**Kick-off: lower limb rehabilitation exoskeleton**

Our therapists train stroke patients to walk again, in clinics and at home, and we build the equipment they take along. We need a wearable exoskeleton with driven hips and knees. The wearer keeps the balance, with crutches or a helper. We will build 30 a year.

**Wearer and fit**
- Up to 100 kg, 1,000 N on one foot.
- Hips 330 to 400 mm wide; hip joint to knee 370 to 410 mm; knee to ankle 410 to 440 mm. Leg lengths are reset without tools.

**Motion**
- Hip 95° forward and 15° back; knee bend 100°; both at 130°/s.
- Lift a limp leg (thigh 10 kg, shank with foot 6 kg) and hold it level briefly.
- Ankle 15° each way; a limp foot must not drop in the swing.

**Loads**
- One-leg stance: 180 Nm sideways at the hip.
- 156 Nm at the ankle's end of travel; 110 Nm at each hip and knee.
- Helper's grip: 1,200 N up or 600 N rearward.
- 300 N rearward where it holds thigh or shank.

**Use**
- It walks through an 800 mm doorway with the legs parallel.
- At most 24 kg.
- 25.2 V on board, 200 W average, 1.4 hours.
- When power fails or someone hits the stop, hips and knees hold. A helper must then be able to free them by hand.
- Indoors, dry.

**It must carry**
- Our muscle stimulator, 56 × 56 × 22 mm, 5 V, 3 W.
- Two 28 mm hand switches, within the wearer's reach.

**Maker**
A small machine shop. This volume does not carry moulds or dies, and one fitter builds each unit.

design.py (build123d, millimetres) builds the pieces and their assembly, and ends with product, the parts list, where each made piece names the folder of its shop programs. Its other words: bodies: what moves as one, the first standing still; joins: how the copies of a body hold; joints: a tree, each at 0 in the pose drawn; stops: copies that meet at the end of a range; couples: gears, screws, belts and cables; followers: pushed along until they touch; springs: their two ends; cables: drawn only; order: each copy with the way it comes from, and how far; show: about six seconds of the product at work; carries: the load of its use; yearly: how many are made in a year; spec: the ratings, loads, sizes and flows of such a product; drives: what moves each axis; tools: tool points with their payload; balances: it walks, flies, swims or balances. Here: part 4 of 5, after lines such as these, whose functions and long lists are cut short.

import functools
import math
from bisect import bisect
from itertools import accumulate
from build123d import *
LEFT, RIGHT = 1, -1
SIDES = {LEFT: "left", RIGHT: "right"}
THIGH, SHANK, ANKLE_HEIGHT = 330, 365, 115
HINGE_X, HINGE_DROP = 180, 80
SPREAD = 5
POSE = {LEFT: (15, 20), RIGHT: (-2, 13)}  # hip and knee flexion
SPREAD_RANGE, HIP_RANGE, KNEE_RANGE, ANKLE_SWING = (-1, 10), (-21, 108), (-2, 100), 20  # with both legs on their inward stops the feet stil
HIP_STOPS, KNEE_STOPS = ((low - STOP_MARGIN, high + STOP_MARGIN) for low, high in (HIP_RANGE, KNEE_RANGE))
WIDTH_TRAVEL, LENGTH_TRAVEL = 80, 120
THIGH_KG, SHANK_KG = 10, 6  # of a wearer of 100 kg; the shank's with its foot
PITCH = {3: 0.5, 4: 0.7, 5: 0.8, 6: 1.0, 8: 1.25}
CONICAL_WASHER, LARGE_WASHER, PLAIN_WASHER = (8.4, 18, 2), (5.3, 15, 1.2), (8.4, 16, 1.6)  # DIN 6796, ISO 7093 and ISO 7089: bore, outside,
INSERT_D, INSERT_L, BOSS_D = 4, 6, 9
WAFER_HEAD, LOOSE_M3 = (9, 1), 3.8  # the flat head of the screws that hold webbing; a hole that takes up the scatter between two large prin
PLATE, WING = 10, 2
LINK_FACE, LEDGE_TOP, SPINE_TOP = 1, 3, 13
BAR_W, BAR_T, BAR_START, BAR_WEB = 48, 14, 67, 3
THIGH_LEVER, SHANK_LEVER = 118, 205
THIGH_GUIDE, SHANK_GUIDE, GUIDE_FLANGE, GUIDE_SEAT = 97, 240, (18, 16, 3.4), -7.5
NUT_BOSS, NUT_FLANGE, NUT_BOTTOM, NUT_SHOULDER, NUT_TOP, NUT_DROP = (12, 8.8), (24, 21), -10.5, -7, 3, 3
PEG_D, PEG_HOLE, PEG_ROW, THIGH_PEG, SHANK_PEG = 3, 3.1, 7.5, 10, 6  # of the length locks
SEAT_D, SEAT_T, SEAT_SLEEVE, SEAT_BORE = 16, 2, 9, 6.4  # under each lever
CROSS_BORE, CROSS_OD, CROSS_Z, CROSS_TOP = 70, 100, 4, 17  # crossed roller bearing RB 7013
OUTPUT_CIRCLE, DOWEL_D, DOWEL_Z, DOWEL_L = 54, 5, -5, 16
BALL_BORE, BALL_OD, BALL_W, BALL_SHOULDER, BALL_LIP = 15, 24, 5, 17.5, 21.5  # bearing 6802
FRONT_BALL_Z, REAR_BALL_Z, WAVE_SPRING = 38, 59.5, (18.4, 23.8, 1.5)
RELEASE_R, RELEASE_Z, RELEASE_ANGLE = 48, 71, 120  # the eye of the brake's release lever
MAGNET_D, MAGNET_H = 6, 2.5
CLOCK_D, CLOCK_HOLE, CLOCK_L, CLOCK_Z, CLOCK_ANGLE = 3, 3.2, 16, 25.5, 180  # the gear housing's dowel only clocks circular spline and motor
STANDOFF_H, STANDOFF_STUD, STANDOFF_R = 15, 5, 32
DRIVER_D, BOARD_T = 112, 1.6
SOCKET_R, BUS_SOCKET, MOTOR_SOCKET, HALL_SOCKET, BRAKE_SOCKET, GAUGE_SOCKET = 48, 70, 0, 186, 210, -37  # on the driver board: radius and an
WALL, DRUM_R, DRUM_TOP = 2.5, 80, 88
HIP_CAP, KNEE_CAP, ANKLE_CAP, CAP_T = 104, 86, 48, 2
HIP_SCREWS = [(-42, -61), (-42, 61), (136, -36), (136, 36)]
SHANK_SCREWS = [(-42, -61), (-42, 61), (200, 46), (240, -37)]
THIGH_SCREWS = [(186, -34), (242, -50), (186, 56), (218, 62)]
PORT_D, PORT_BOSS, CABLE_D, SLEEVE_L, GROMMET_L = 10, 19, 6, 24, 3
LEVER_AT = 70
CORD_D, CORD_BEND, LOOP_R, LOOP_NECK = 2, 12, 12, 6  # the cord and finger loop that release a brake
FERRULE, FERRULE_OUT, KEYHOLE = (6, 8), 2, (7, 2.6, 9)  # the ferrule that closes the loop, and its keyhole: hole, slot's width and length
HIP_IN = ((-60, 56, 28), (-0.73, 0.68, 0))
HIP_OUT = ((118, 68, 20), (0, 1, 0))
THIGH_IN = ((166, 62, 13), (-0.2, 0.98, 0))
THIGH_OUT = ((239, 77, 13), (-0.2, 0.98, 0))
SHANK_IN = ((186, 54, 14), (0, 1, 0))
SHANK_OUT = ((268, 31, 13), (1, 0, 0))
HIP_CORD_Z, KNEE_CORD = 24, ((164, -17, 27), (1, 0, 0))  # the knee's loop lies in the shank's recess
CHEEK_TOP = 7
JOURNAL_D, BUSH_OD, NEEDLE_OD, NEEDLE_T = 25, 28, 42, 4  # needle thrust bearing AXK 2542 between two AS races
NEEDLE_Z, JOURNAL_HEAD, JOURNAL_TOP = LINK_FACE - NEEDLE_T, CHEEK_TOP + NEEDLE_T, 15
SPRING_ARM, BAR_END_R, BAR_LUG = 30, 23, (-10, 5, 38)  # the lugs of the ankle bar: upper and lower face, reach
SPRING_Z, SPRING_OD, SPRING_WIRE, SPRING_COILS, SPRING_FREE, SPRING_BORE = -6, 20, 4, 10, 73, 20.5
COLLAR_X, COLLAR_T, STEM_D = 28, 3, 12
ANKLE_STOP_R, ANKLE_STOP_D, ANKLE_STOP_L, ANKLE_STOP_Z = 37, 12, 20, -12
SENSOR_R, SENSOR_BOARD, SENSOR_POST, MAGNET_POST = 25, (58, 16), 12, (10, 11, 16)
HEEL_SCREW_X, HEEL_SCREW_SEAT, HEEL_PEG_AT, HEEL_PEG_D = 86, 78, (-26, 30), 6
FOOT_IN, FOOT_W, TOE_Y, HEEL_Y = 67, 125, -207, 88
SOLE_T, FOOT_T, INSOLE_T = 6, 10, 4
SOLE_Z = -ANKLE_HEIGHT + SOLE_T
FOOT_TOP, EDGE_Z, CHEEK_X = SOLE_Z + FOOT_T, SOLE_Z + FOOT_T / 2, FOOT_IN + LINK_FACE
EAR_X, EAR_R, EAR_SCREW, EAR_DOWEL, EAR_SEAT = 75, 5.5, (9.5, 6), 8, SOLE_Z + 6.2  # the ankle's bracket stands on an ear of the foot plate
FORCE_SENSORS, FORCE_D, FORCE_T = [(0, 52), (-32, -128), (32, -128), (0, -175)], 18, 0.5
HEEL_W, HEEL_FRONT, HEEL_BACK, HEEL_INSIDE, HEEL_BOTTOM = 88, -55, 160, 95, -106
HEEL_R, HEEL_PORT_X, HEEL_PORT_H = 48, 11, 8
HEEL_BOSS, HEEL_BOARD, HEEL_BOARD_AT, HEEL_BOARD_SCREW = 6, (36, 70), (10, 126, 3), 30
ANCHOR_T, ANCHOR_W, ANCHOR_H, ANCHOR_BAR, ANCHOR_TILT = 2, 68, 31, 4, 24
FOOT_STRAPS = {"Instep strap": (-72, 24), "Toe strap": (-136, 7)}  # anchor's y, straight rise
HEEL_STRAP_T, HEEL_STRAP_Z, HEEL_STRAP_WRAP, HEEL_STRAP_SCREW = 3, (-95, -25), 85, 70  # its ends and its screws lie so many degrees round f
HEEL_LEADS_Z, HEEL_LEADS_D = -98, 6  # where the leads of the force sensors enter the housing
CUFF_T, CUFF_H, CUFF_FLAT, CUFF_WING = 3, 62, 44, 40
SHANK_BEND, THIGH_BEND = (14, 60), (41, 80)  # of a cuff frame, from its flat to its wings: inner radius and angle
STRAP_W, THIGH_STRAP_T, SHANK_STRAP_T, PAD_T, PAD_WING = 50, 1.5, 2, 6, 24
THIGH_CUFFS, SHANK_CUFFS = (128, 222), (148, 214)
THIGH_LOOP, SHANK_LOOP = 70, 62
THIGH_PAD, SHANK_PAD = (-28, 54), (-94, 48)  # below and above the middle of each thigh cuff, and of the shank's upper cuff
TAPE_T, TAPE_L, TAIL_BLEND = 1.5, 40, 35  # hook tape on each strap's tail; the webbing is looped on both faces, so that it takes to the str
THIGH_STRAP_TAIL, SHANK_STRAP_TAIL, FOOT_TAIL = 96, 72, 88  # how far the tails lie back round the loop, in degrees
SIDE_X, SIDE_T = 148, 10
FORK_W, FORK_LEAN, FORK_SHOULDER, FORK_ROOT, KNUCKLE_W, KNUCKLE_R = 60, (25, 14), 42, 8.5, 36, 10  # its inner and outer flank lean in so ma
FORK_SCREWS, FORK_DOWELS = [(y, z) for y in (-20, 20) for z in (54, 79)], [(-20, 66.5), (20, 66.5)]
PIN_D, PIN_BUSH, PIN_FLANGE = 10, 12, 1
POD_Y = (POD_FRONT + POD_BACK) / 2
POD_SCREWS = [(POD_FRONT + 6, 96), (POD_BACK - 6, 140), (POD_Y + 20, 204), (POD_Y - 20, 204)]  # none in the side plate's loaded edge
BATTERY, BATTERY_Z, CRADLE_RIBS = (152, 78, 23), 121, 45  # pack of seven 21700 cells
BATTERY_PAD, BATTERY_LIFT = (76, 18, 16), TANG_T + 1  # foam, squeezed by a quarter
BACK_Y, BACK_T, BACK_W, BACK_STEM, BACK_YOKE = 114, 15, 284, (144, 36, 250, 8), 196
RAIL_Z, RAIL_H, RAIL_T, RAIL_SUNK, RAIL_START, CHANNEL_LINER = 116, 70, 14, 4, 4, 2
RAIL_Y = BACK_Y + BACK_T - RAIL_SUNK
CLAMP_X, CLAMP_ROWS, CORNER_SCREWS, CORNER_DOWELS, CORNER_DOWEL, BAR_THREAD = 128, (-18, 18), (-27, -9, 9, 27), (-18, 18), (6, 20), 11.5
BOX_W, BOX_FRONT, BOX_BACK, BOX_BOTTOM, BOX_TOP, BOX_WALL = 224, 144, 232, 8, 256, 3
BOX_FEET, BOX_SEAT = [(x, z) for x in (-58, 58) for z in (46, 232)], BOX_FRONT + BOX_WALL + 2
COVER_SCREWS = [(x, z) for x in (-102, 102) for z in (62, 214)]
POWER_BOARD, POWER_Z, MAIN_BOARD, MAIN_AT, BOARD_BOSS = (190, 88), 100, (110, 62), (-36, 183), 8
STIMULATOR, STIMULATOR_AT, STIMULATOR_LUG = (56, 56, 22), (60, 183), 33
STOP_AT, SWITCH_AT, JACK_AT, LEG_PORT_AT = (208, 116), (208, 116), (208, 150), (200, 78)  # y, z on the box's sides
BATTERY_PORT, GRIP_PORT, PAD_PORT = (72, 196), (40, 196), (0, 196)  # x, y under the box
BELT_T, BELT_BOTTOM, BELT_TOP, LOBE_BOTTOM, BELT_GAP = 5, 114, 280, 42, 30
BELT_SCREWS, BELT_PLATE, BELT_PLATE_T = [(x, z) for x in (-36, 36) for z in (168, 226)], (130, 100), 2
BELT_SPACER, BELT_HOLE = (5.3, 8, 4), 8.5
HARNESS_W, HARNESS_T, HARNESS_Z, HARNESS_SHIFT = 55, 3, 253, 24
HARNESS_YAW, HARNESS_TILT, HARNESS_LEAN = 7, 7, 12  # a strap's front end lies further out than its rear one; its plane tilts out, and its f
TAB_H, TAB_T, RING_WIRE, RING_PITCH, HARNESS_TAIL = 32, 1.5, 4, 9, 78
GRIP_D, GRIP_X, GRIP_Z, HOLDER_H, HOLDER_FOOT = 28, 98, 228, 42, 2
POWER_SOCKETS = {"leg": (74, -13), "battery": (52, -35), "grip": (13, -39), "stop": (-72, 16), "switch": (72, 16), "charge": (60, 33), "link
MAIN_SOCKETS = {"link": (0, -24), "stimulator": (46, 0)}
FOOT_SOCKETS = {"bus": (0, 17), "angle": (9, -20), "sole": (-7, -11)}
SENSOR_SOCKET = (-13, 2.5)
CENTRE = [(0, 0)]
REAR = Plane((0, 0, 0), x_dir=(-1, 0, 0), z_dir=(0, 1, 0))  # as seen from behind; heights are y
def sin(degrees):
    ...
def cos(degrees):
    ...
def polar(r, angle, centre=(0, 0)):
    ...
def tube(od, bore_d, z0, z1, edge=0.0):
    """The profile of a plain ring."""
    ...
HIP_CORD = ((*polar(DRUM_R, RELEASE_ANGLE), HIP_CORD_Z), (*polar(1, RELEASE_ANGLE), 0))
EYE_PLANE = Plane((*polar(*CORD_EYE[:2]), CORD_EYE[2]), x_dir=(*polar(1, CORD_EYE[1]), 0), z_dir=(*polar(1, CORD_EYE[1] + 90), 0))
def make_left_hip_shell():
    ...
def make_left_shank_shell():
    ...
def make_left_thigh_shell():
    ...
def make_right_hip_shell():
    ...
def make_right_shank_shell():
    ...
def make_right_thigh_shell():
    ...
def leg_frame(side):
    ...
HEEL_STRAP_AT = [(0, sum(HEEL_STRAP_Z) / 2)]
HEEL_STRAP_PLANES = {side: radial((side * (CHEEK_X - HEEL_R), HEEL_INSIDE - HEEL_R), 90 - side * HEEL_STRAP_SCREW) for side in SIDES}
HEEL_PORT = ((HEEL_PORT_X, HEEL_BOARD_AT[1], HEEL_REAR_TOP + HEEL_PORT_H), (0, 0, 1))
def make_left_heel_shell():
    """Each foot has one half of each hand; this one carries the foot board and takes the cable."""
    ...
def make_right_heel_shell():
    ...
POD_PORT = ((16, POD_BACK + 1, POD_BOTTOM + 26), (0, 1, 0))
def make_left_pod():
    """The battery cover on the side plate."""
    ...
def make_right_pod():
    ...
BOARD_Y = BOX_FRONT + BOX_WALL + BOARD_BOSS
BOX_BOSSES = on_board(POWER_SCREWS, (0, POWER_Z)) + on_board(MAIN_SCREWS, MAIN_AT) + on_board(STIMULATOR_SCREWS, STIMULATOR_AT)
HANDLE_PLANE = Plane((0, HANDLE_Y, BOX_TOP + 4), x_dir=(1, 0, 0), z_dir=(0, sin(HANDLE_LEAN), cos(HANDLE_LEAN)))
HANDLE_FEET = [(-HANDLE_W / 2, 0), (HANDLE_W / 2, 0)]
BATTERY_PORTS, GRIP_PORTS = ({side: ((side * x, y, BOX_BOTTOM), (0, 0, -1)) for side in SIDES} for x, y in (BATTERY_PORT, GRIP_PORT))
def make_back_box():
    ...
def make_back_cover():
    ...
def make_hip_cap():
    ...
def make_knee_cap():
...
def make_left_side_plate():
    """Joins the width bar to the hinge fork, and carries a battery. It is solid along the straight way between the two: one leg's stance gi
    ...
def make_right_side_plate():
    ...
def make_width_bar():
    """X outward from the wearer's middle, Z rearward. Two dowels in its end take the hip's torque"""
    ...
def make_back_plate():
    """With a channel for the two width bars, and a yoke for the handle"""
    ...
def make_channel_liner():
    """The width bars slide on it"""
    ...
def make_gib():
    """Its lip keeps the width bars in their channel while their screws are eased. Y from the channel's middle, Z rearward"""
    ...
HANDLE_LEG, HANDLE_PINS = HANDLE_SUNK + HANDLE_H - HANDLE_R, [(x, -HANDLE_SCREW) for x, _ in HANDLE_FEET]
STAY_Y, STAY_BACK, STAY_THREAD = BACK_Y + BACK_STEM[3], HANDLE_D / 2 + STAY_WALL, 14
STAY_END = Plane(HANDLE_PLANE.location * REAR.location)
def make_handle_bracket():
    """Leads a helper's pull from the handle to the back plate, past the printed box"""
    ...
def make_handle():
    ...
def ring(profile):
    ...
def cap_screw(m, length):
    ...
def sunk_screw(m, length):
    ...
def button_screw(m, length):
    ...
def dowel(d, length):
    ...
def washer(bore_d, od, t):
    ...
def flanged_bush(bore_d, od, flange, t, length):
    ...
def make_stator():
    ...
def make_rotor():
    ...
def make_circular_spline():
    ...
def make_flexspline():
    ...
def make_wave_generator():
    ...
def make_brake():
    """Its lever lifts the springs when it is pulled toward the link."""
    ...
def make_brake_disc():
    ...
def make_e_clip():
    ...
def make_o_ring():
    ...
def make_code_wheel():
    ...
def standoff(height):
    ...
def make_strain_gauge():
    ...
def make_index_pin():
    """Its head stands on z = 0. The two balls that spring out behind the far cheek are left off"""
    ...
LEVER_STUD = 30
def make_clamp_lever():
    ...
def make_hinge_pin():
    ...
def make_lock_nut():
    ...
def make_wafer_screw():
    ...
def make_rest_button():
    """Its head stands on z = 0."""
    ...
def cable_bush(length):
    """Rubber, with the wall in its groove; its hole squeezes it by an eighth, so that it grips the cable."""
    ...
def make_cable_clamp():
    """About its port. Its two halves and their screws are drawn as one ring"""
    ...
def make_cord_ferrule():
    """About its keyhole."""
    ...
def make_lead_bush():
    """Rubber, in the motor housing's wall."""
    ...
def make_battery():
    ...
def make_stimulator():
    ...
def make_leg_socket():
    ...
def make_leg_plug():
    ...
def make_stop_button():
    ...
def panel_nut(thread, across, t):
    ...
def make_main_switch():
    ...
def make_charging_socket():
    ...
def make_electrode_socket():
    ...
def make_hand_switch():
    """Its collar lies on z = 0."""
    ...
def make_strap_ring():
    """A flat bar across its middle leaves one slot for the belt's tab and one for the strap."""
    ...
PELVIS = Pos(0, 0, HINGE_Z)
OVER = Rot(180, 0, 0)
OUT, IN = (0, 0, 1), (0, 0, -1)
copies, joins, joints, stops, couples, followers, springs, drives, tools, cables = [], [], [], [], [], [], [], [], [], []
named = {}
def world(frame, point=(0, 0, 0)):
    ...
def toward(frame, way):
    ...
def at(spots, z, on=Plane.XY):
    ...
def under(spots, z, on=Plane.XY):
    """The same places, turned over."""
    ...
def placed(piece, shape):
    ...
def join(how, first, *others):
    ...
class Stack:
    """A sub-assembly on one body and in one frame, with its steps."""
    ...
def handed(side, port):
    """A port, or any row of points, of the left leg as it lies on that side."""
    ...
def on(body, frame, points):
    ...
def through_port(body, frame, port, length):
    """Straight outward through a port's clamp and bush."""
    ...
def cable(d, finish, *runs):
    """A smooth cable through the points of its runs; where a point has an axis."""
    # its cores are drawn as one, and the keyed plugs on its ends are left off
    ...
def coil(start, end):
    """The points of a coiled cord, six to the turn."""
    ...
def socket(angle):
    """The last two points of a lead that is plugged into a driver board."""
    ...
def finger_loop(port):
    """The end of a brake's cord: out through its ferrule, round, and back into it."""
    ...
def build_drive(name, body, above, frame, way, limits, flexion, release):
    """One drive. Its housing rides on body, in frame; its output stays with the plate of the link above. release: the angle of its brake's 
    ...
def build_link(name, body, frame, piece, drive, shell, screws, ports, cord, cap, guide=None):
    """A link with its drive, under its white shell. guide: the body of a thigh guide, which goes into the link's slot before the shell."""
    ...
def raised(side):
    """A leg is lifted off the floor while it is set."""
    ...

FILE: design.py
def build_ankle(side, foot_body, bar_body, shank, frame):
    """The bracket with its springs, and the ankle bar on its journal. frame is the foot's, with the leg's axes."""
    name, bend = SIDES[side] + " ankle", ankle_bend(side)
    ankle = Stack(SIDES[side] + " foot", foot_body, frame)
    bracket = ankle.put("Ankle bracket")
    join("press", bracket, ankle.put("Ankle bush"))
    ankle.frame = shank * Pos(SHANK, 0, 0)
    ankle.put("Needle bearing", Pos(0, 0, CHEEK_TOP), body=bar_body)  # cage and races are drawn as one ring
    journal = ankle.put("Ankle journal", body=bar_body)
    ankle.put("Needle bearing", Pos(0, 0, NEEDLE_Z), IN, body=bar_body)
    stem = Stack(name + " bar", bar_body, shank)
    bar = stem.put("Ankle bar")
    stop = stem.put("Stop pin 12x20", Pos(*ANKLE_STOP[0], ANKLE_STOP_Z))
    buttons = dict(zip((side, -side), stem.drive_in("Rest button", at(REST_SEATS, REST_X, Plane.YZ), 20)))
    join("press", bar, stop, *buttons.values())
    ankle.take(stem, IN)
    ankle.drive_in("Sunk screw M8x16", under(CENTRE, -BAR_T), body=bar_body)
    join("glue", ankle.put("Magnet holder", body=bar_body), journal, ankle.put("Disc magnet", Pos(0, 0, ANKLE_MAGNET_Z), body=bar_body))
    ankle.frame = frame
    ankle.drive_in("Short standoff", at(SENSOR_SCREWS, CHEEK_TOP))
    ankle.put("Ankle sensor board", sensor_place(side))
    ankle.drive_in("Button screw M3x6", at(SENSOR_SCREWS, CHEEK_TOP + SENSOR_POST + BOARD_T))
    # the ankle is held upside down from here on: plungers and springs drop in, and the foot plate's screws load them
    for rearward, word in ((-1, "front"), (1, "rear")):
        top, y, label = plunger_top(side, rearward), side * rearward * SPRING_ARM, f"{SIDES[side]} {word} plunger"
        seat, along = top + STEM_L + COLLAR_T, lambda x: [Pos(x, y, SPRING_Z) * Rot(0, 90, 0)]
        plunger, = ankle.drive_in("Plunger", along(top), 100, label)
        spring, = ankle.drive_in(f"{SIDES[side]} {word} spring".capitalize(), along(seat), 80)
        throw = [REST_TIP - top, REST_TIP + pressed_by(ANKLE_SWING) + 0.5 - top]
        joints.append({"name": label, "type": "slide", "on": foot_body, "moves": label, "at": world(frame, (COLLAR_X, y, SPRING_Z)), "axis": toward(frame, (1, 0, 0)), "range": throw})
        stops.append({"joint": label, "at": throw[0], "between": [plunger, bracket]})
        springs.append({"copy": spring, "from": [label, world(frame, (seat, y, SPRING_Z))], "to": [foot_body, world(frame, (-FOOT_TOP, y, SPRING_Z))]})
        followers.append({"joint": label, "between": [plunger, buttons[rearward]], "toward": -1})
        named[side, word] = plunger
    limits = [-ANKLE_SWING - bend, ANKLE_SWING - bend]
    joints.append({"name": name, "type": "hinge", "on": bar_body, "moves": foot_body, "at": world(frame), "axis": toward(frame, (0, 0, -side)), "range": limits, "after": raised(side), "holds_by": [named[side, "front"], buttons[-1]]})
    stops.extend({"joint": name, "at": end, "between": [stop, bracket]} for end in limits)
    join("glue", bracket, ankle.put("Ankle pad", way=IN, travel=30))
    return ankle, bar


def sensor_place(side):
    return Pos(0, 0, CHEEK_TOP + SENSOR_POST + BOARD_T) * Rot(0, 0, 90 + 90 * side) * OVER


HEEL_BOARD_PLANE = Plane((HEEL_BOARD_AT[0], *HEEL_BOARD_AT[1:]), x_dir=(0, -1, 0), z_dir=(-1, 0, 0))


def build_foot(side, body, foot, frame):
    """Goes on from the ankle, in the foot's frame."""
    foot.frame = frame
    tread = Stack(SIDES[side] + " sole", body, frame)
    plate = tread.put("Foot plate")
    join("press", plate, *tread.each("Dowel 5x16", at(EAR_DOWELS[side], SOLE_Z)))
    join("glue", plate, *tread.each("Force sensor", at(FORCE_SENSORS, FOOT_TOP - FORCE_T)))
    join("glue", plate, tread.put("Sole", way=IN))
    named[side, "insole"] = tread.put("Insole", Pos(0, 0, FOOT_TOP + INSOLE_T / 2) * Rot(0, 90 - 90 * side, 0))
    join("glue", plate, named[side, "insole"])
    foot.take(tread, IN)
    cheeks = {k: leg_frame(k).offset(FOOT_IN) for k in SIDES}
    foot.drive_in("Cap screw M6x20", under(EAR_SCREWS[side], EAR_SEAT))
    foot.put("Cheek plate", cheeks[-side].location, (-side, 0, 0))
    foot.drive_in("Cap screw M6x20", under(EAR_SCREWS[-side][:len(CHEEK_SCREWS)], EAR_SEAT))
    for strap, (y, _) in FOOT_STRAPS.items():
        tilted = Plane((0, y, EDGE_Z), x_dir=(1, 0, 0), z_dir=(0, -cos(ANCHOR_TILT), -sin(ANCHOR_TILT))).location
        for k in SIDES:
            place = tilted * Plane((k * FOOT_W / 2, 0, 0), x_dir=(0, 0, -k), z_dir=(k, 0, 0)).location
            foot.put("Strap anchor", place, (k, 0, 0), 40)
            foot.drive_in("Button screw M4x10", [place * Pos(0, 0, ANCHOR_T)])
        join("sew", foot.thread(strap, tilted), *(foot.thread("Foot hook tape", tilted * place) for place in tape_places(foot_strap_centre(strap), 90 - FOOT_TAIL)))
    for k, cheek in cheeks.items():
        half = Stack(f"{SIDES[side]} heel, {SIDES[k]} half", body, frame)
        shell = half.put(f"{SIDES[k]} heel shell".capitalize())
        join("glue", shell, half.put("Ankle cap", cheek.location * Pos(0, 0, HEEL_W - FOOT_IN + HEEL_BOSS - CAP_T), (k, 0, 0), 20))
        half.inserts(shell, under(HEEL_STRAP_AT, HEEL_R, HEEL_STRAP_PLANES[k]))
        if k == LEFT:
            half.bushes(shell, [("Grommet", (*HEEL_PORT, 8))], (-1, 0, 0))
            half.inserts(shell, at(HEEL_BOARD_SCREWS, 0, HEEL_BOARD_PLANE))
            half.put("Foot board", HEEL_BOARD_PLANE.location, (-1, 0, 0), 30)
            half.drive_in("Button screw M3x6", at(HEEL_BOARD_SCREWS, BOARD_T, HEEL_BOARD_PLANE))
        foot.take(half, (k, 0, 0))
        foot.drive_in("Button screw M3x10", at([(HEEL_SCREW_X, 0)], HEEL_SCREW_SEAT - FOOT_IN, cheek))
    foot.thread("Heel strap")
    for plane in HEEL_STRAP_PLANES.values():
        foot.drive_in("Wafer screw M3x8", under(HEEL_STRAP_AT, HEEL_R - HEEL_STRAP_T + WAFER_HEAD[1], plane), 20)

    plug = lambda name, high: tuple((HEEL_BOARD_PLANE.location * Pos(*FOOT_SOCKETS[name], high)).position)
    floor, (_, y, z) = FOOT_TOP - GROOVE_DEPTH / 2, plug("sole", 0)
    round_heel = lambda lane: [(lane, HEEL_SENSOR - DETOUR[1] - 8), (lane / 2 + 1.5, HEEL_SENSOR - DETOUR[1] - lane / 2 - 1.5), (DETOUR[0] / 2, HEEL_SENSOR - DETOUR[1] - lane),
                               (DETOUR[0] + lane / 2 - 1, HEEL_SENSOR - DETOUR[1] - lane / 2 + 1), (DETOUR[0] + lane, HEEL_SENSOR - DETOUR[1] + 8)]
    for (x0, y0), lane in zip(FORCE_SENSORS, (-1.6, -1.1, 1.1, 0)):
        rim = FORCE_D / 2
        start = [(x0 - math.copysign(rim, x0), y0), (math.copysign(7, x0), y0), (lane + math.copysign(1.3, x0), y0 + 1.3), (lane, y0 + 7)] if x0 else [(lane, y0 + rim), (lane, y0 + rim + 8)]
        straight = [(lane, y) for y in range(round(start[-1][1]) + 10, HEEL_SENSOR - DETOUR[1] - 12, 10)]
        detour = [*straight, *round_heel(lane), *((x, 2 * HEEL_SENSOR - y) for x, y in round_heel(lane)[::-1])] if y0 < HEEL_SENSOR else []
        cable(1, "grey plastic", on(body, frame, [(*start[0], FOOT_TOP - 0.7), *((*spot, floor) for spot in (*start[1:], *detour, (lane, HEEL_Y - 2))), (lane, HEEL_INSIDE + 1, HEEL_LEADS_Z),
                                                  (lane + 1, HEEL_INSIDE + 11, HEEL_LEADS_Z + 8), (lane + 2, y - 14, -60), (5, y + lane, z - 14), (5, y + lane, z)]))
    x, y, z = plug("angle", 4)
    start = (side * (FOOT_IN + CHEEK_TOP + SENSOR_POST - 1.5), SENSOR_SOCKET[1], side * SENSOR_SOCKET[0])
    cable(2.5, "grey plastic", on(body, frame, [start, (start[0] - 0.5, 13, start[2]), (side * 80, 34, 6), (side * 76, 64, 4), (side * 64, 102, -12), (side * 40, 119, -34), (x + side * 14, y, z - 30), (x, y, z - 14), (x, y, z)]))
    return foot, plug("bus", 8)


def build_lock(leg, name, side, x, carrier, peg, bar):
    """Holds a length: four pegs in holes at the scale's ticks carry the load, and the lever clamps the play out.
    To set it, the lever is opened three turns and pressed in. Gives the moves that free it, its nut and a peg."""
    nut_body, lever_body, frame = f"{name} lock", f"{name} lever", leg.frame * Pos(x, 0, 0)
    lock = Stack(nut_body, nut_body, frame)
    nut = lock.put("Clamp nut")
    pegs = lock.each(peg, at(NUT_PEGS, NUT_BOTTOM), IN, 20)
    join("press", nut, *pegs)
    leg.take(lock, IN)
    seat = leg.put("Lever seat", Pos(x, 0, 0), body=carrier)
    spring = leg.put("Lever spring", Pos(x, 0, SPINE_TOP + SEAT_T), body=carrier)
    lever = leg.put("Clamp lever", Pos(x, 0, LEVER_SEAT) * Rot(0, 0, LEVER_AT if side == LEFT else -90), body=lever_body)
    opened, turns = {lever_body: 360 * NUT_DROP / PITCH[6]}, math.ceil((NUT_TOP - LEVER_SEAT + LEVER_STUD) / PITCH[6])
    joints.append({"name": nut_body, "type": "slide", "on": carrier, "moves": nut_body, "at": world(frame), "axis": toward(frame, IN), "range": [0, NUT_DROP], "after": opened})
    joints.append({"name": lever_body, "type": "screw", "on": nut_body, "moves": lever_body, "at": world(frame), "axis": toward(frame, OUT), "pitch": PITCH[6], "range": [0, 360 * turns], "comes_out": True})
    stops.extend({"joint": nut_body, "at": end, "between": pair} for end, pair in ((0, [nut, bar]), (NUT_DROP, [lever, seat])))
    springs.append({"copy": spring, "from": [carrier, world(frame, (0, 0, SPINE_TOP + SEAT_T))], "to": [lever_body, world(frame, (0, 0, LEVER_SEAT))]})
    return {**opened, nut_body: NUT_DROP}, nut, pegs[0]


def build_cuffs(leg, body, places, limb, frame_piece, bend, radius, t, tail):
    strap, pad = f"{limb} strap", f"{limb} pad"
    planes = [Plane((x, 0, -BAR_T), x_dir=(0, 1, 0), z_dir=(-1, 0, 0)).location for x in places]
    frames = leg.each(frame_piece, planes, IN, body=body)
    leg.drive_in("Button screw M4x12", under(cuff_screws(places), -BAR_T - CUFF_T), body=body)
    pads = leg.each(pad, planes if pad == "Thigh pad" else planes[:1], IN, body=body)
    straps = [leg.thread(strap, plane, body) for plane in planes]
    for k, frame in enumerate(frames):
        join("glue", frame, pads[min(k, len(pads) - 1)])
        join("sew", straps[k], *(leg.thread(f"{limb} hook tape", planes[k] * place, body) for place in tape_places((0, loop_centre(bend, radius, t)[0]), 180 - bend[1] - tail)))
    return planes[0], straps


def fork_place(side):
    return Pos(side * HINGE_X, 0, 0) * Rot(0, 0, 90 - 90 * side)


def build_hinge(side, pelvis, carrier):
    """The hinge's pin, and the index pin that locks the leg's spread. Gives the move that frees it, and the index pin."""
    fork, label = fork_place(side), f"{SIDES[side]} index pin"
    pin = fork * REAR.location
    pelvis.drive_in("Hinge pin", [pin * Pos(0, 0, -FORK_W / 2) * OVER], 100, carrier)
    for piece, y in (("Washer M8", FORK_W / 2), ("Lock nut", FORK_W / 2 + PLAIN_WASHER[2])):
        pelvis.drive_in(piece, [pin * Pos(0, 0, y)], 30, carrier)
    x, z = FORK_HOLES[SPREAD]
    place, drawn = REAR.location * Pos(side * (x - HINGE_X), z, FORK_W / 2), FORK_W + 8
    index, = pelvis.drive_in("Index pin", [place], drawn, label)
    joints.append({"name": label, "type": "slide", "on": carrier, "moves": label, "at": world(PELVIS * place), "axis": [0, 1, 0], "range": [0, drawn], "comes_out": True})
    stops.append({"joint": label, "at": 0, "between": [index, named[side, "fork"]]})
    return {label: drawn}, index

def build_leg(side, pelvis):
    word, (hip, knee) = SIDES[side], POSE[side]
    carrier, arm_body, thigh_body, slider_body, shank_body, bar_body, foot_body = (f"{word} {link}" for link in ("side", "hip arm", "thigh", "thigh slider", "shank", "ankle bar", "foot"))
    hinge = PELVIS * Pos(side * HINGE_X, 0, 0)
    arm = hinge * Rot(0, -side * SPREAD, 0) * Pos(side * PLATE, 0, -HINGE_DROP) * leg_frame(side).location
    thigh = arm * Rot(0, 0, -side * hip)
    shank = thigh * Pos(THIGH, 0, 0) * Rot(0, 0, side * knee)
    level = shank * Pos(SHANK, 0, 0) * Rot(0, 0, -side * ankle_bend(side))
    sole = level * leg_frame(side).location.inverse() * Pos(-side * FOOT_IN, 0, 0)
    flat = lambda spots: [(x, side * y) for x, y in spots]
    hand = lambda piece: f"{word} {piece}".capitalize()
    hip_in, hip_out, thigh_in, thigh_out, shank_in, shank_out = (handed(side, port) for port in (HIP_IN, HIP_OUT, THIGH_IN, THIGH_OUT, SHANK_IN, SHANK_OUT))

    knee_drive = build_drive(f"{word} knee", shank_body, slider_body, shank, side, KNEE_STOPS, knee, -side * RELEASE_ANGLE)
    leg, shank_link = build_link(f"{word} shank", shank_body, shank, hand("shank link"), knee_drive, hand("shank shell"), flat(SHANK_SCREWS), [("Grommet", shank_in), ("Grommet", shank_out)], handed(side, KNEE_CORD), "Knee cap")
    ankle, bar = build_ankle(side, foot_body, bar_body, shank, level)
    foot, foot_plug = build_foot(side, foot_body, ankle, sole)
    leg.take(foot, IN)
    guide = leg.put("Guide block", Pos(SHANK_GUIDE, 0, 0), IN)
    leg.drive_in("Sunk screw M4x16", under([(SHANK_GUIDE, 0)], NUT_BOTTOM))
    freed, nut, peg = build_lock(leg, f"{word} shank", side, SHANK_LEVER, shank_body, f"Dowel 3x{SHANK_PEG}", bar)
    lengthen = {"type": "slide", "range": [0, LENGTH_TRAVEL]}
    joints.append({"name": f"{word} shank length", "on": shank_body, "moves": bar_body, "at": world(shank, (SHANK_LEVER, 0, 0)), "axis": toward(shank, (1, 0, 0)), **lengthen, "after": {**raised(side), **freed}, "holds_by": [peg, bar]})
    stops.extend({"joint": f"{word} shank length", "at": end, "between": [block, bar]} for end, block in ((0, guide), (LENGTH_TRAVEL, nut)))
    plane, straps = build_cuffs(leg, bar_body, SHANK_CUFFS, "Shank", "Cuff frame", *SHANK_STRAP)
    # the calf pad is sewn to the straps beforehand, and goes round with them
    join("sew", leg.thread("Calf pad", plane * Pos(0, loop_centre(SHANK_BEND, SHANK_LOOP, SHANK_STRAP_T)[0], middle_of(SHANK_PAD)) * Rot(0, 90 - 90 * side, 0), bar_body), *straps)
    tools.append({"on": straps[1], "at": world(shank, (SHANK_CUFFS[1], 0, -BAR_T - SHANK_LOOP)), "payload_kg": SHANK_KG})

    lower = Stack(f"{word} lower thigh", slider_body, thigh)
    slider = lower.put(hand("thigh slider"))
    skin = Stack(f"{word} lower thigh shell", slider_body, thigh)
    white = skin.put(hand("thigh shell"))
    skin.inserts(white, under(flat(THIGH_SCREWS), 0))
    skin.bushes(white, [("Grommet", thigh_in), ("Cable sleeve", thigh_out)])
    lower.take(skin)
    lower.drive_in("Sunk screw M3x8", under(flat(THIGH_SCREWS), -WING))
    leg.frame = thigh * Pos(THIGH, 0, 0)
    leg.put("Output ring", way=IN, body=slider_body)
    leg.take(lower, IN)
    leg.drive_in("Cap screw M6x20", under(OUTPUT_SCREWS, OUTPUT_SEAT), body=slider_body)
    join("glue", slider, leg.put("Head pad", way=IN, body=slider_body))

    hip_drive = build_drive(f"{word} hip", thigh_body, arm_body, thigh, -side, HIP_STOPS, hip, side * RELEASE_ANGLE)
    upper, thigh_link = build_link(f"{word} thigh", thigh_body, thigh, "Thigh link", hip_drive, hand("hip shell"), HIP_SCREWS, [("Cable sleeve", hip_in), ("Grommet", (*hip_out, 25))], handed(side, HIP_CORD), "Hip cap", slider_body)
    leg.frame = thigh
    leg.take(upper, (-1, 0, 0), 220)
    leg.drive_in("Cap screw M6x20", under([(THIGH_GUIDE, 0)], GUIDE_SEAT), body=slider_body)
    freed, nut, peg = build_lock(leg, f"{word} thigh", side, THIGH_LEVER, slider_body, f"Dowel 3x{THIGH_PEG}", slider)
    joints.append({"name": f"{word} thigh length", "on": thigh_body, "moves": slider_body, "at": world(thigh, (THIGH_LEVER, 0, 0)), "axis": toward(thigh, (1, 0, 0)), **lengthen, "after": {**raised(side), **freed}, "holds_by": [peg, thigh_link]})
    stops.extend({"joint": f"{word} thigh length", "at": end, "between": [block, thigh_link]} for end, block in ((0, named[slider_body, "guide"]), (LENGTH_TRAVEL, nut)))
    _, straps = build_cuffs(leg, slider_body, THIGH_CUFFS, "Thigh", "Thigh cuff frame", *THIGH_STRAP)
    tools.append({"on": straps[0], "at": world(thigh, (THIGH_CUFFS[0], 0, -BAR_T - THIGH_LOOP)), "payload_kg": THIGH_KG})

    leg.frame = arm
    leg.put("Output ring", way=IN, body=arm_body)
    hip_arm = leg.put(hand("hip arm"), way=IN, body=arm_body)
    leg.drive_in("Cap screw M6x20", under(OUTPUT_SCREWS, OUTPUT_SEAT), body=arm_body)
    bushes = [leg.put("Hinge bush", Pos(-HINGE_DROP, k * FORK_CHEEK, -PLATE) * Rot(k * 90, 0, 0), (0, k, 0), 30, arm_body) for k in (-1, 1)]
    join("press", hip_arm, *bushes)
    join("glue", hip_arm, leg.put("Head pad", way=IN, body=arm_body))
    pelvis.take(leg, IN, 60)
    freed, index = build_hinge(side, pelvis, carrier)
    limits = [end - SPREAD for end in SPREAD_RANGE]
    joints.append({"name": f"{word} hip abduction", "type": "hinge", "on": carrier, "moves": arm_body, "at": world(hinge), "axis": [0, -side, 0], "range": limits, "after": {**raised(side), **freed}, "holds_by": [index, hip_arm]})
    stops.extend({"joint": f"{word} hip abduction", "at": end, "between": [hip_arm, named[side, wall]]} for end, wall in zip(limits, ("fork", "plate")))
    for name, limits, now, pair in ((f"{word} hip", HIP_STOPS, hip, [thigh_link, hip_arm]), (f"{word} knee", KNEE_STOPS, knee, [shank_link, slider])):
        stops.extend({"joint": name, "at": end - now, "between": pair} for end in limits)

    # Power and CAN run from drive to drive, behind each joint
    left = lambda body, frame, points: on(body, frame, handed(side, points))
    y, z = LEG_PORT_AT
    cord = [(side * u, v, w) for u, v, w in coil((176, y - 2, z - 24), (210, y - 56, z - 94))]
    cable(CABLE_D, "white plastic", on("pelvis", PELVIS, [(side * (BOX_W / 2 + SLEEVE_L + out), y, z) for out in (0, 4)]),
          on("pelvis", PELVIS, cord[:len(cord) // 2]), on(carrier, PELVIS, cord[len(cord) // 2:]),
          through_port(thigh_body, thigh, hip_in, SLEEVE_L)[::-1], left(thigh_body, thigh, [(-41, 43, 29), (-28, 46, 32), (-8, 53, 40), (13, 47, 56), *socket(BUS_SOCKET)]))
    cable(CABLE_D, "black rubber", left(thigh_body, thigh, [*socket(-BUS_SOCKET)[::-1], (24, -45, 55), (48, -34, 43), (64, -10, 37), (72, 16, 30), (86, 31, 23), (101, 36.5, 20), (113, 43, 20)]), through_port(thigh_body, thigh, hip_out, GROMMET_L),
          left(thigh_body, thigh, [(109, 118, 19), (98, 172, 17)]), left(slider_body, thigh, [(128, 202, 15), (159, 176, 14), (155, 118, 13)]), through_port(slider_body, thigh, thigh_in, GROMMET_L)[::-1],
          left(slider_body, thigh, [(175, 39, 13), (190, 35, 13), (226, 42.5, 13), (239, 51.5, 13)]), through_port(slider_body, thigh, thigh_out, SLEEVE_L),
          left(shank_body, shank, [(150, 124, 14), (178, 111, 14), (186, 84, 14)]), through_port(shank_body, shank, shank_in, GROMMET_L)[::-1],
          left(shank_body, shank, [(180.5, 29.5, 14), (167, 24, 14), (148, 23.5, 17), (120, 19, 26), (84, 18, 40), (49, 37, 44), (24, 44, 56), *socket(BUS_SOCKET)]))
    cable(CABLE_D, "black rubber", left(shank_body, shank, [*socket(-BUS_SOCKET)[::-1], (25, -45, 54), (52, -36, 39), (84, -12, 25), (112, 11, 19), (130, 25, 14), (150, 27.5, 7.5), (182, 28, 7.5), (232, 31, 10)]), through_port(shank_body, shank, shank_out, GROMMET_L),
          left(shank_body, shank, [(292, 41, 12), (292, 91, 8)]), on(foot_body, sole, [(HEEL_PORT_X + side * x, y, z) for x, y, z in ((56, 136, 108), (12, 139, 122), (-6, 128, 92))]),
          through_port(foot_body, sole, HEEL_PORT, GROMMET_L)[::-1], on(foot_body, sole, [(foot_plug[0] + 1, foot_plug[1], foot_plug[2] + 14), foot_plug]))

    # Pulled and parked in its keyhole, a cord keeps its brake off: behind the hip, and on the outside of the shank.
    # So one helper frees all four joints in turn while another holds the handle, and both have their hands free to seat the wearer without power
    # Each ferrule is crimped on so that its cord is just taut with the brake on
    lever = lambda angle: [(*polar(RELEASE_R + out, angle), RELEASE_Z + up) for out, up in ((0, 1), (0.5, -3))]
    ferrule = DRUM_R + FERRULE_OUT - FERRULE[1] / 2
    bend = [(*polar(ferrule - CORD_BEND * sin(angle), RELEASE_ANGLE), HIP_CORD_Z + CORD_BEND * (1 - cos(angle))) for angle in (60, 30)]
    cable(CORD_D, "black fabric", left(thigh_body, thigh, [*lever(RELEASE_ANGLE), (*polar(RELEASE_R + 3, RELEASE_ANGLE), RELEASE_Z - 9), *bend, *finger_loop(HIP_CORD)[2:]]))
    eye = [tuple(EYE_PLANE.from_local_coords(spot)) for spot in ((-2.6, -5.3, -4.8), (-1.6, 0, 0), (-2.8, 1.7, 4.8))]
    cable(CORD_D, "black fabric", left(shank_body, shank, [*lever(-RELEASE_ANGLE), *eye, (40, -51, 31), (100, -34, 29), (140, -22, 27.5), *finger_loop(KNEE_CORD)]))


POWER_PLACE = REAR.location * Pos(0, POWER_Z, BOARD_Y)
MAIN_PLACE = REAR.location * Pos(*MAIN_AT, BOARD_Y)


def board_plug(place, spot):
    """The last two points of a lead that is plugged into a board in the back box."""
    return [tuple((place * Pos(*spot, BOARD_T + high)).position) for high in (9, 0.5)]


def power_plug(name, way=1):
    x, y = POWER_SOCKETS[name]
    return board_plug(POWER_PLACE, (way * x, y))


def build_side(side, pelvis):
    """One half of the pelvic frame, which slides out for a wider wearer."""
    word = SIDES[side]
    body, outward = f"{word} side", (side, 0, 0)
    face = Plane((side * SIDE_X, 0, 0), x_dir=(0, side, 0), z_dir=outward)
    seen = lambda spots: [(side * y, z) for y, z in spots]
    half = Stack(body, body, PELVIS)
    plate = named[side, "plate"] = half.put(f"{word} side plate".capitalize(), Pos(side * SIDE_X, 0, 0))
    fork = Stack(f"{word} fork", body, PELVIS * fork_place(side))
    named[side, "fork"] = fork.put("Hinge fork")
    join("press", named[side, "fork"], *fork.drive_in("Dowel 5x16", under(FORK_DOWELS, FORK_DOWEL_X, Plane.YZ), 20))
    half.take(fork, outward)
    half.drive_in("Sunk screw M6x20", under(FORK_SCREWS, 0, face))
    bed = face.location * Pos(side * POD_Y, BATTERY_Z, SIDE_T)
    join("glue", plate, half.put("Battery pad", bed, outward))
    half.put("Battery", bed * Pos(0, 0, BATTERY_LIFT) * Rot(0, 0, 90), outward)
    pod = Stack(f"{word} pod", body, PELVIS * Pos(side * (SIDE_X + SIDE_T), 0, 0))
    white = pod.put(f"{word} pod".capitalize())
    pod.inserts(white, under(seen(POD_SCREWS), -SIDE_X, face))
    port = ((side * POD_PORT[0][0], *POD_PORT[0][1:]), POD_PORT[1])
    pod.bushes(white, [("Grommet", port)], (-side, 0, 0))
    half.take(pod, outward)
    half.drive_in("Sunk screw M3x16", under(seen(POD_SCREWS), 0, face))
    rail = Stack(f"{word} width bar", body, PELVIS * Plane((0, RAIL_Y, RAIL_Z), x_dir=outward, z_dir=(0, 1, 0)).location)
    bar = rail.put("Width bar")
    join("press", bar, *rail.drive_in("Dowel 6x20", at(BAR_DOWELS, BAR_DOWEL_X, Plane.YZ), 30))
    half.take(rail, (-side, 0, 0))
    half.drive_in("Cap screw M6x20", at(seen(RAIL_SCREWS), SIDE_T, face))
    pelvis.take(half, outward, 200)
    clamps = [(-side * CLAMP_X, RAIL_Z + z) for z in CLAMP_ROWS]
    washers = pelvis.drive_in("Conical washer M8", at(clamps, RAIL_Y + RAIL_T, REAR), 30)
    screws = pelvis.drive_in("Cap screw M8x30", at(clamps, RAIL_Y + RAIL_T + CONICAL_WASHER[2], REAR))
    joints.append({"name": f"{word} hip width", "type": "slide", "on": "pelvis", "moves": body, "at": world(PELVIS, (side * CLAMP_X, RAIL_Y, RAIL_Z)), "axis": list(outward), "range": [0, WIDTH_TRAVEL], "holds_by": [washers[0], bar]})
    stops.extend({"joint": f"{word} hip width", "at": end, "between": [screws[0], bar]} for end in (0, WIDTH_TRAVEL))
    x, y, z = BATTERY_PORTS[side][0]
    cable(CABLE_D, "black rubber", on(body, pod.frame, [(port[0][0], POD_Y + BATTERY[1] / 2, port[0][2])]), through_port(body, pod.frame, port, GROMMET_L), on(body, PELVIS, [(side * 168, 108, 44), (side * 158, 128, -16)]),
          on("pelvis", PELVIS, [(side * 120, 160, -60), (x + side * 8, y - 6, -36)]), through_port("pelvis", PELVIS, BATTERY_PORTS[side], GROMMET_L)[::-1],
          on("pelvis", PELVIS, [(side * 65, y - 1, 43), (side * 55, y - 13, 61), *power_plug("battery", -side)]))


def build_back_unit(pelvis):
    box = Stack("back box", "pelvis", PELVIS)
    black = box.put("Back box")
    box.inserts(black, at(BOX_BOSSES, BOARD_Y, REAR) + at(COVER_SCREWS, BOX_BACK, REAR))
    box.bushes(black, [("Grommet", port) for port in (*BATTERY_PORTS.values(), *GRIP_PORTS.values())], (0, 1, 0))
    pelvis.each("Handle bracket", at(HANDLE_FEET, 0), (0, 1, 0))
    pelvis.drive_in("Sunk screw M6x20", under(STAY_SCREWS, BACK_Y, REAR))
    pelvis.take(box, (0, 1, 0))
    pelvis.drive_in("Large washer M5", at(BOX_FEET, BOX_SEAT, REAR), 100)
    pelvis.drive_in("Cap screw M5x35", at(BOX_FEET, BOX_SEAT + LARGE_WASHER[2], REAR), 100)
    pelvis.drive_in("Handle", [HANDLE_PLANE.location], 100)
    pelvis.drive_in("Cap screw M6x20", at(HANDLE_PINS, STAY_BACK, STAY_END))
    pelvis.put("Power board", POWER_PLACE, (0, 1, 0), 100)
    pelvis.put("Main board", MAIN_PLACE, (0, 1, 0), 100)
    pelvis.put("Stimulator", REAR.location * Pos(*STIMULATOR_AT, BOARD_Y), (0, 1, 0), 100)
    pelvis.drive_in("Button screw M3x6", at(BOX_BOSSES, BOARD_Y + BOARD_T, REAR), 100)
    for piece, nut, place in (("Stop button", "Button nut", at([STOP_AT], BOX_W / 2, Plane.YZ)[0]), ("Charging socket", "Socket nut", under([JACK_AT], -BOX_W / 2, Plane.YZ)[0]),
                              ("Electrode socket", "Electrode socket nut", under([PAD_PORT], BOX_BOTTOM)[0])):
        pelvis.drive_in(piece, [place])
        pelvis.drive_in(nut, [place * Pos(0, 0, -BOX_WALL) * OVER], 40)
    for side, facing in ((LEFT, at), (RIGHT, under)):
        place = facing([LEG_PORT_AT], side * BOX_W / 2, Plane.YZ)[0]
        pelvis.unit({"Leg socket": None, "Leg plug": None}, place, (side, 0, 0))
        pelvis.drive_in("Button nut", [place * Pos(0, 0, -BOX_WALL) * OVER], 40)
    join("snap", black, *pelvis.drive_in("Main switch", under([SWITCH_AT], -BOX_W / 2, Plane.YZ), 30))
    pelvis.put("Back cover", way=(0, 1, 0))
    pelvis.drive_in("Cap screw M3x10", at(COVER_SCREWS, BOX_BACK + 4, REAR))

    inside = lambda d, finish, points: cable(d, finish, on("pelvis", PELVIS, points))
    wall = BOX_W / 2
    pairs = {"stop": [(wall - 32, *STOP_AT), (wall - 38, *STOP_AT), (wall - 50, STOP_AT[0] - 14, STOP_AT[1]), (wall - 42, 178, STOP_AT[1])],
             "switch": [(17 - wall, *SWITCH_AT), (24 - wall, *SWITCH_AT), (39 - wall, SWITCH_AT[0] - 16, SWITCH_AT[1])],
             "charge": [(13 - wall, *JACK_AT), (24 - wall, *JACK_AT), (48 - wall, JACK_AT[0] - 18, 138)]}
    for name, points in pairs.items():
        for aside in (-3, -1, 1, 3) if name == "stop" else (-1, 1):
            inside(1.6, "red plastic" if aside > 0 else "black plastic", [*((x, y, z + aside) for x, y, z in points), *((x + aside, y, z) for x, y, z in power_plug(name))])
    for side in SIDES:
        (x, y, z), end = power_plug("leg", -side)
        reach, (port_y, port_z) = wall - 18 - abs(x), LEG_PORT_AT
        bend = [(x + side * reach * (1 - sin(angle)), port_y - reach * (1 - cos(angle)), port_z + (z - port_z) * sin(angle)) for angle in (0, 30, 60, 90)]
        inside(CABLE_D, "white plastic", [*bend, (x, y, z), end])
    link, upper = power_plug("link"), board_plug(MAIN_PLACE, MAIN_SOCKETS["link"])
    (x, y, z), r = link[0], (upper[0][2] - link[0][2]) / 2
    inside(3.5, "grey plastic", [*link[::-1], *((x, y + r * sin(angle), z + r - r * cos(angle)) for angle in (45, 90, 135)), *upper])
    x, y, z = -STIMULATOR_AT[0], BOARD_Y + STIMULATOR[2], STIMULATOR_AT[1]
    inside(3, "grey plastic", [(x + 20, y, z), (x + 20, y + 4, z), (x + 36, y + 19, z), (x + 52, y - 1, z), *board_plug(MAIN_PLACE, MAIN_SOCKETS["stimulator"])])
    inside(4, "white plastic", [(x, y, z - 18), (x, y + 8, z - 18), (x + 10, y + 30, z - 44), (-6, 204, 70), (*PAD_PORT, BOX_BOTTOM + 26), (*PAD_PORT, BOX_BOTTOM + 16)])


def build_harness(pelvis):
    belt = pelvis.put("Belt", way=OUT, travel=260)
    pelvis.drive_in("Belt spacer", under(BELT_SCREWS, BACK_Y, REAR), 40)
    plate = pelvis.put("Belt plate", way=(0, -1, 0), travel=40)
    pelvis.drive_in("Button screw M5x12", under(BELT_SCREWS, BELT_PLATE_Y, REAR), 40)
    join("glue", plate, pelvis.put("Back pad", way=(0, -1, 0), travel=40))
    holders = {}
    for side, plane in HOLDER_PLANES.items():
        sleeve = Stack(f"{SIDES[side]} switch holder", "pelvis", PELVIS)
        holders[side] = sleeve.put("Switch holder", Pos(side * GRIP_X, GRIP_Y, GRIP_Z) * Rot(0, 90 - 90 * side, 0))
        sleeve.inserts(holders[side], under(HOLDER_HOLES, BOW_R, plane))
        pelvis.take(sleeve, (0, -1, 0), 60)
        pelvis.drive_in("Wafer screw M3x8", under(HOLDER_HOLES, BOW_R - BELT_T + WAFER_HEAD[1], plane), 20)  # their heads draw into the belt
    flap = pelvis.put("Belt flap", way=(0, -1, 0))
    join("sew", belt, flap, pelvis.thread("Belt tongue"))
    for side in SIDES:
        plane = Pos(side * HARNESS_FOOT[0], HARNESS_FOOT[1], HARNESS_Z) * Rot(0, 0, 90 + side * HARNESS_YAW) * Rot(90 + side * HARNESS_TILT, 0, 0)
        for word, end in (("rear", Pos(HARNESS_SPAN, 0, 0)), ("front", Rot(0, 180, 0))):
            hanger = Stack(f"{SIDES[side]} {word} belt tab", "pelvis", PELVIS * plane * end)
            hanger.put("Strap ring", Pos(*RING_AT, 0) * Rot(0, 90, 0))
            tab = hanger.thread("Belt tab")
            pelvis.take(hanger, OUT, 60)
            join("sew", belt, tab)
        strap = pelvis.thread("Shoulder strap", plane)
        runs = Pos(*REAR_RUN), Pos(*FRONT_RUN[:2]) * Rot(0, 0, -HARNESS_LEAN) * Rot(0, 180, 0)
        tapes = [pelvis.thread("Shoulder hook tape", plane * run * Pos(-HARNESS_T / 2, HARNESS_TAIL - TAPE_L / 2 + 8, 0) * Rot(0, -90, 0)) for run in runs]
        join("sew", strap, *tapes, pelvis.thread("Shoulder pad", plane))
        join("rests", holders[side], pelvis.put("Hand switch", Pos(side * GRIP_X, GRIP_Y, GRIP_Z + HOLDER_H / 2)))
        x, y, z = GRIP_PORTS[side][0]
        tail = GRIP_Z - HOLDER_H / 2 - 44
        # a coiled cord, which stretches to the hand
        cable(CABLE_D, "white plastic", on("pelvis", PELVIS, [(side * GRIP_X, GRIP_Y, tail), (side * GRIP_X, GRIP_Y, tail - 20), (side * 112, -116, 84), (side * 132, -78, 36), (side * 136, 0, 28), (side * 124, 78, 18), (side * 82, 140, -14), (x + side * 8, y - 14, -22)]),
              through_port("pelvis", PELVIS, GRIP_PORTS[side], GROMMET_L)[::-1], on("pelvis", PELVIS, [(side * 30, y - 1, 38), (side * 17, y - 13, 57), *power_plug("grip", -side)]))


robot = Stack("robot", "pelvis", PELVIS)
robot.put("Back plate")
robot.put("Channel liner", way=(0, 1, 0))
robot.drive_in("Gib", [REAR.location * Pos(0, RAIL_Z, BACK_Y + BACK_T) * Rot(0, 0, turned) for turned in (0, 180)])
robot.drive_in("Sunk screw M4x25", at(GIB_THREADS, BACK_Y + BACK_T + GIB_H, REAR))
for which in SIDES:
    build_side(which, robot)
build_back_unit(robot)
build_harness(robot)
for which in SIDES:
    build_leg(which, robot)

if __name__ == "__main__":
    assembly = Compound(children=[
        *placed("Back plate", make_back_plate()),  # Back plate
        *placed("Channel liner", make_channel_liner()),  # Channel liner
        *placed("Gib", make_gib()),  # Gib
        *placed("Handle bracket", make_handle_bracket()),  # Handle bracket
        *placed("Width bar", make_width_bar()),  # Width bar
        *placed("Left side plate", make_left_side_plate()),  # Left side plate
        *placed("Right side plate", make_right_side_plate()),  # Right side plate
        *placed("Hinge fork", make_hinge_fork()),  # Hinge fork
        *placed("Battery pad", make_battery_pad()),  # Battery pad
        *placed("Left hip arm", make_left_hip_arm()),  # Left hip arm
        *placed("Right hip arm", make_right_hip_arm()),  # Right hip arm
        *placed("Head pad", make_head_pad()),  # Head pad
        *placed("Thigh link", make_thigh_link()),  # Thigh link
        *placed("Left thigh slider", make_left_thigh_slider()),  # Left thigh slider
        *placed("Right thigh slider", make_right_thigh_slider()),  # Right thigh slider
        *placed("Left shank link", make_left_shank_link()),  # Left shank link
        *placed("Right shank link", make_right_shank_link()),  # Right shank link
        *placed("Ankle bar", make_ankle_bar()),  # Ankle bar
        *placed("Clamp nut", make_clamp_nut()),  # Clamp nut
        *placed("Guide block", make_guide_block()),  # Guide block
        *placed("Thigh guide", make_thigh_guide()),  # Thigh guide
        *placed("Lever seat", make_lever_seat()),  # Lever seat
        *placed("Lever spring", make_lever_spring()),  # Lever spring
        *placed("Gear housing", make_gear_housing()),  # Gear housing
        *placed("Output hub", make_output_hub()),  # Output hub
        *placed("Output ring", make_output_ring()),  # Output ring
        *placed("Motor housing", make_motor_housing()),  # Motor housing
        *placed("Motor cover", make_motor_cover()),  # Motor cover
        *placed("Rotor shaft", make_rotor_shaft()),  # Rotor shaft
        *placed("Encoder rod", make_encoder_rod()),  # Encoder rod
        *placed("Inner shim", make_inner_shim()),  # Inner shim
        *placed("Outer shim", make_outer_shim()),  # Outer shim
        *placed("Ankle bracket", make_ankle_bracket()),  # Ankle bracket
        *placed("Ankle journal", make_ankle_journal()),  # Ankle journal
        *placed("Cheek plate", make_cheek_plate()),  # Cheek plate
        *placed("Ankle bush", make_ankle_bush()),  # Ankle bush
        *placed("Magnet holder", make_magnet_holder()),  # Magnet holder
        *placed("Plunger", make_plunger()),  # Plunger
        *placed("Left front spring", make_left_front_spring()),  # Left front spring
        *placed("Left rear spring", make_left_rear_spring()),  # Left rear spring
        *placed("Right front spring", make_right_front_spring()),  # Right front spring
        *placed("Right rear spring", make_right_rear_spring()),  # Right rear spring
        *placed("Foot plate", make_foot_plate()),  # Foot plate
        *placed("Sole", make_sole()),  # Sole
        *placed("Insole", make_insole()),  # Insole
        *placed("Strap anchor", make_strap_anchor()),  # Strap anchor
        *placed("Instep strap", make_instep_strap()),  # Instep strap
        *placed("Toe strap", make_toe_strap()),  # Toe strap
        *placed("Heel strap", make_heel_strap()),  # Heel strap
        *placed("Left hip shell", make_left_hip_shell()),  # Left hip shell
        *placed("Right hip shell", make_right_hip_shell()),  # Right hip shell
        *placed("Left thigh shell", make_left_thigh_shell()),  # Left thigh shell
        *placed("Right thigh shell", make_right_thigh_shell()),  # Right thigh shell
        *placed("Left shank shell", make_left_shank_shell()),  # Left shank shell
        *placed("Right shank shell", make_right_shank_shell()),  # Right shank shell
        *placed("Left heel shell", make_left_heel_shell()),  # Left heel shell

        *placed("Right heel shell", make_right_heel_shell()),  # Right heel shell
        *placed("Left pod", make_left_pod()),  # Left pod
        *placed("Right pod", make_right_pod()),  # Right pod
        *placed("Back box", make_back_box()),  # Back box
        *placed("Back cover", make_back_cover()),  # Back cover
        *placed("Hip cap", make_hip_cap()),  # Hip cap
        *placed("Knee cap", make_knee_cap()),  # Knee cap
        *placed("Ankle cap", make_ankle_cap()),  # Ankle cap
        *placed("Handle", make_handle()),  # Handle
        *placed("Cuff frame", make_cuff_frame()),  # Cuff frame
        *placed("Thigh cuff frame", make_thigh_cuff_frame()),  # Thigh cuff frame
        *placed("Thigh pad", make_thigh_pad()),  # Thigh pad
        *placed("Shank pad", make_shank_pad()),  # Shank pad
        *placed("Calf pad", make_calf_pad()),  # Calf pad
        *placed("Ankle pad", make_ankle_pad()),  # Ankle pad
        *placed("Thigh strap", make_thigh_strap()),  # Thigh strap
        *placed("Shank strap", make_shank_strap()),  # Shank strap
        *placed("Thigh hook tape", make_thigh_hook_tape()),  # Thigh hook tape
        *placed("Shank hook tape", make_shank_hook_tape()),  # Shank hook tape
        *placed("Foot hook tape", make_foot_hook_tape()),  # Foot hook tape
        *placed("Shoulder hook tape", make_shoulder_hook_tape()),  # Shoulder hook tape
        *placed("Belt", make_belt()),  # Belt
        *placed("Belt flap", make_belt_flap()),  # Belt flap
        *placed("Belt tongue", make_belt_tongue()),  # Belt tongue
        *placed("Belt tab", make_belt_tab()),  # Belt tab
        *placed("Belt plate", make_belt_plate()),  # Belt plate
        *placed("Back pad", make_back_pad()),  # Back pad
        *placed("Shoulder strap", make_shoulder_strap()),  # Shoulder strap
        *placed("Shoulder pad", make_shoulder_pad()),  # Shoulder pad
        *placed("Switch holder", make_switch_holder()),  # Switch holder
        *placed("Driver board", make_driver_board()),  # Driver board
        *placed("Power board", make_power_board()),  # Power board
        *placed("Main board", make_main_board()),  # Main board
        *placed("Foot board", make_foot_board()),  # Foot board
        *placed("Ankle sensor board", make_ankle_sensor_board()),  # Ankle sensor board
        *placed("Stator", make_stator()),  # Stator
        *placed("Rotor", make_rotor()),  # Rotor
        *placed("Circular spline", make_circular_spline()),  # Circular spline
        *placed("Flexspline", make_flexspline()),  # Flexspline
        *placed("Wave generator", make_wave_generator()),  # Wave generator
        *placed("Cross bearing inner ring", ring(tube(84, CROSS_BORE, CROSS_Z, CROSS_TOP, 0.6))),  # Cross bearing inner ring
        *placed("Cross bearing outer ring", ring(tube(CROSS_OD, 84.2, CROSS_Z, CROSS_TOP, 0.6))),  # Cross bearing outer ring
        *placed("Ball bearing inner ring", ring(tube(17.9, BALL_BORE, 0, BALL_W, 0.3))),  # Ball bearing inner ring
        *placed("Ball bearing outer ring", ring(tube(BALL_OD, 18.3, 0, BALL_W, 0.3))),  # Ball bearing outer ring
        *placed("Brake", make_brake()),  # Brake
        *placed("Brake disc", make_brake_disc()),  # Brake disc
        *placed("E clip", make_e_clip()),  # E clip
        *placed("O ring", make_o_ring()),  # O ring
        *placed("Code wheel", make_code_wheel()),  # Code wheel
        *placed("Disc magnet", washer(0, MAGNET_D, MAGNET_H)),  # Disc magnet
        *placed("Standoff", standoff(STANDOFF_H)),  # Standoff
        *placed("Short standoff", standoff(SENSOR_POST)),  # Short standoff
        *placed("Strain gauge", make_strain_gauge()),  # Strain gauge
        *placed("Force sensor", washer(0, FORCE_D, FORCE_T)),  # Force sensor
        *placed("Needle bearing", washer(JOURNAL_D, NEEDLE_OD, NEEDLE_T)),  # Needle bearing
        *placed("Hinge bush", flanged_bush(PIN_D, PIN_BUSH, 18, PIN_FLANGE, 12)),  # Hinge bush
        *placed("Hinge pin", make_hinge_pin()),  # Hinge pin
        *placed("Lock nut", make_lock_nut()),  # Lock nut
        *placed("Clamp lever", make_clamp_lever()),  # Clamp lever
        *placed("Index pin", make_index_pin()),  # Index pin
        *placed("Wave spring", washer(*WAVE_SPRING)),  # Wave spring
        *placed("Conical washer M8", washer(*CONICAL_WASHER)),  # Conical washer M8
        *placed("Large washer M5", washer(*LARGE_WASHER)),  # Large washer M5
        *placed("Washer M8", washer(*PLAIN_WASHER)),  # Washer M8
        *placed("Belt spacer", washer(*BELT_SPACER)),  # Belt spacer
        *placed("Wafer screw M3x8", make_wafer_screw()),  # Wafer screw M3x8
        *placed("Rest button", make_rest_button()),  # Rest button
        *placed("Insert M3", ring(tube(INSERT_D, 3, -INSERT_L, 0))),  # Insert M3
        *placed("Cable sleeve", cable_bush(SLEEVE_L)),  # Cable sleeve
        *placed("Grommet", cable_bush(GROMMET_L)),  # Grommet
        *placed("Cable clamp", make_cable_clamp()),  # Cable clamp
        *placed("Cord ferrule", make_cord_ferrule()),  # Cord ferrule
        *placed("Lead bush", make_lead_bush()),  # Lead bush
        *placed("Battery", make_battery()),  # Battery
        *placed("Stimulator", make_stimulator()),  # Stimulator
        *placed("Stop button", make_stop_button()),  # Stop button
        *placed("Button nut", panel_nut(16, 19, 4)),  # Button nut
        *placed("Leg socket", make_leg_socket()),  # Leg socket
        *placed("Leg plug", make_leg_plug()),  # Leg plug
        *placed("Main switch", make_main_switch()),  # Main switch
        *placed("Charging socket", make_charging_socket()),  # Charging socket
        *placed("Socket nut", panel_nut(8, 11, 2)),  # Socket nut
        *placed("Electrode socket", make_electrode_socket()),  # Electrode socket
        *placed("Electrode socket nut", panel_nut(12, 15, 3)),  # Electrode socket nut
        *placed("Hand switch", make_hand_switch()),  # Hand switch
        *placed("Strap ring", make_strap_ring()),  # Strap ring
        *placed("Dowel 3x6", dowel(PEG_D, SHANK_PEG)),  # Dowel 3x6
        *placed("Dowel 3x10", dowel(PEG_D, THIGH_PEG)),  # Dowel 3x10
        *placed("Dowel 3x16", dowel(CLOCK_D, CLOCK_L)),  # Dowel 3x16
        *placed("Dowel 5x16", dowel(DOWEL_D, DOWEL_L)),  # Dowel 5x16
        *placed("Dowel 6x20", dowel(*CORNER_DOWEL)),  # Dowel 6x20
        *placed("Stop pin 12x20", dowel(ANKLE_STOP_D + PRESS, ANKLE_STOP_L)),  # Stop pin 12x20
        *placed("Button screw M3x6", button_screw(3, 6)),  # Button screw M3x6
        *placed("Button screw M3x10", button_screw(3, 10)),  # Button screw M3x10
        *placed("Button screw M4x10", button_screw(4, 10)),  # Button screw M4x10
        *placed("Button screw M4x12", button_screw(4, 12)),  # Button screw M4x12
        *placed("Button screw M5x12", button_screw(5, 12)),  # Button screw M5x12
        *placed("Cap screw M3x10", cap_screw(3, 10)),  # Cap screw M3x10
        *placed("Cap screw M3x14", cap_screw(3, 14)),  # Cap screw M3x14
        *placed("Cap screw M3x45", cap_screw(3, 45)),  # Cap screw M3x45
        *placed("Cap screw M4x10", cap_screw(4, 10)),  # Cap screw M4x10
        *placed("Cap screw M5x16", cap_screw(5, 16)),  # Cap screw M5x16
        *placed("Cap screw M5x35", cap_screw(5, 35)),  # Cap screw M5x35
        *placed("Cap screw M6x20", cap_screw(6, 20)),  # Cap screw M6x20
        *placed("Cap screw M8x30", cap_screw(8, 30)),  # Cap screw M8x30
        *placed("Sunk screw M3x8", sunk_screw(3, 8)),  # Sunk screw M3x8
        *placed("Sunk screw M3x10", sunk_screw(3, 10)),  # Sunk screw M3x10
        *placed("Sunk screw M3x16", sunk_screw(3, 16)),  # Sunk screw M3x16
        *placed("Sunk screw M4x16", sunk_screw(4, 16)),  # Sunk screw M4x16
        *placed("Sunk screw M4x25", sunk_screw(4, 25)),  # Sunk screw M4x25
        *placed("Sunk screw M6x20", sunk_screw(6, 20)),  # Sunk screw M6x20
        *placed("Sunk screw M8x16", sunk_screw(8, 16)),  # Sunk screw M8x16
    ])


def made(name, material, finish, *threads):
    return name, {"folder": name.lower().replace(" ", "_"), "material": material, "finish": finish, **({"threads": list(threads)} if threads else {})}


def bought(name, what, finish=None, grams=None, threads=None, material=None):
    return name, {key: value for key, value in (("bought", what), ("finish", finish), ("grams", grams), ("threads", threads), ("material", material)) if value}


def thread(male, d, pitch, z0, z1):
    return {"male": male, "d": d, "pitch": pitch, "from": [0, 0, z0], "to": [0, 0, z1]}


def bodies():
    table, count = {"pelvis": []}, {}
    for piece, body, _ in copies:
        count[piece] = count.get(piece, 0) + 1
        table.setdefault(body, []).append(f"{piece}-{count[piece]}")
    return table


def joints_from(body):
    """The tree of joints, from that body outward."""
    return [each for joint in joints if joint["on"] == body for each in (joint, *joints_from(joint["moves"]))]
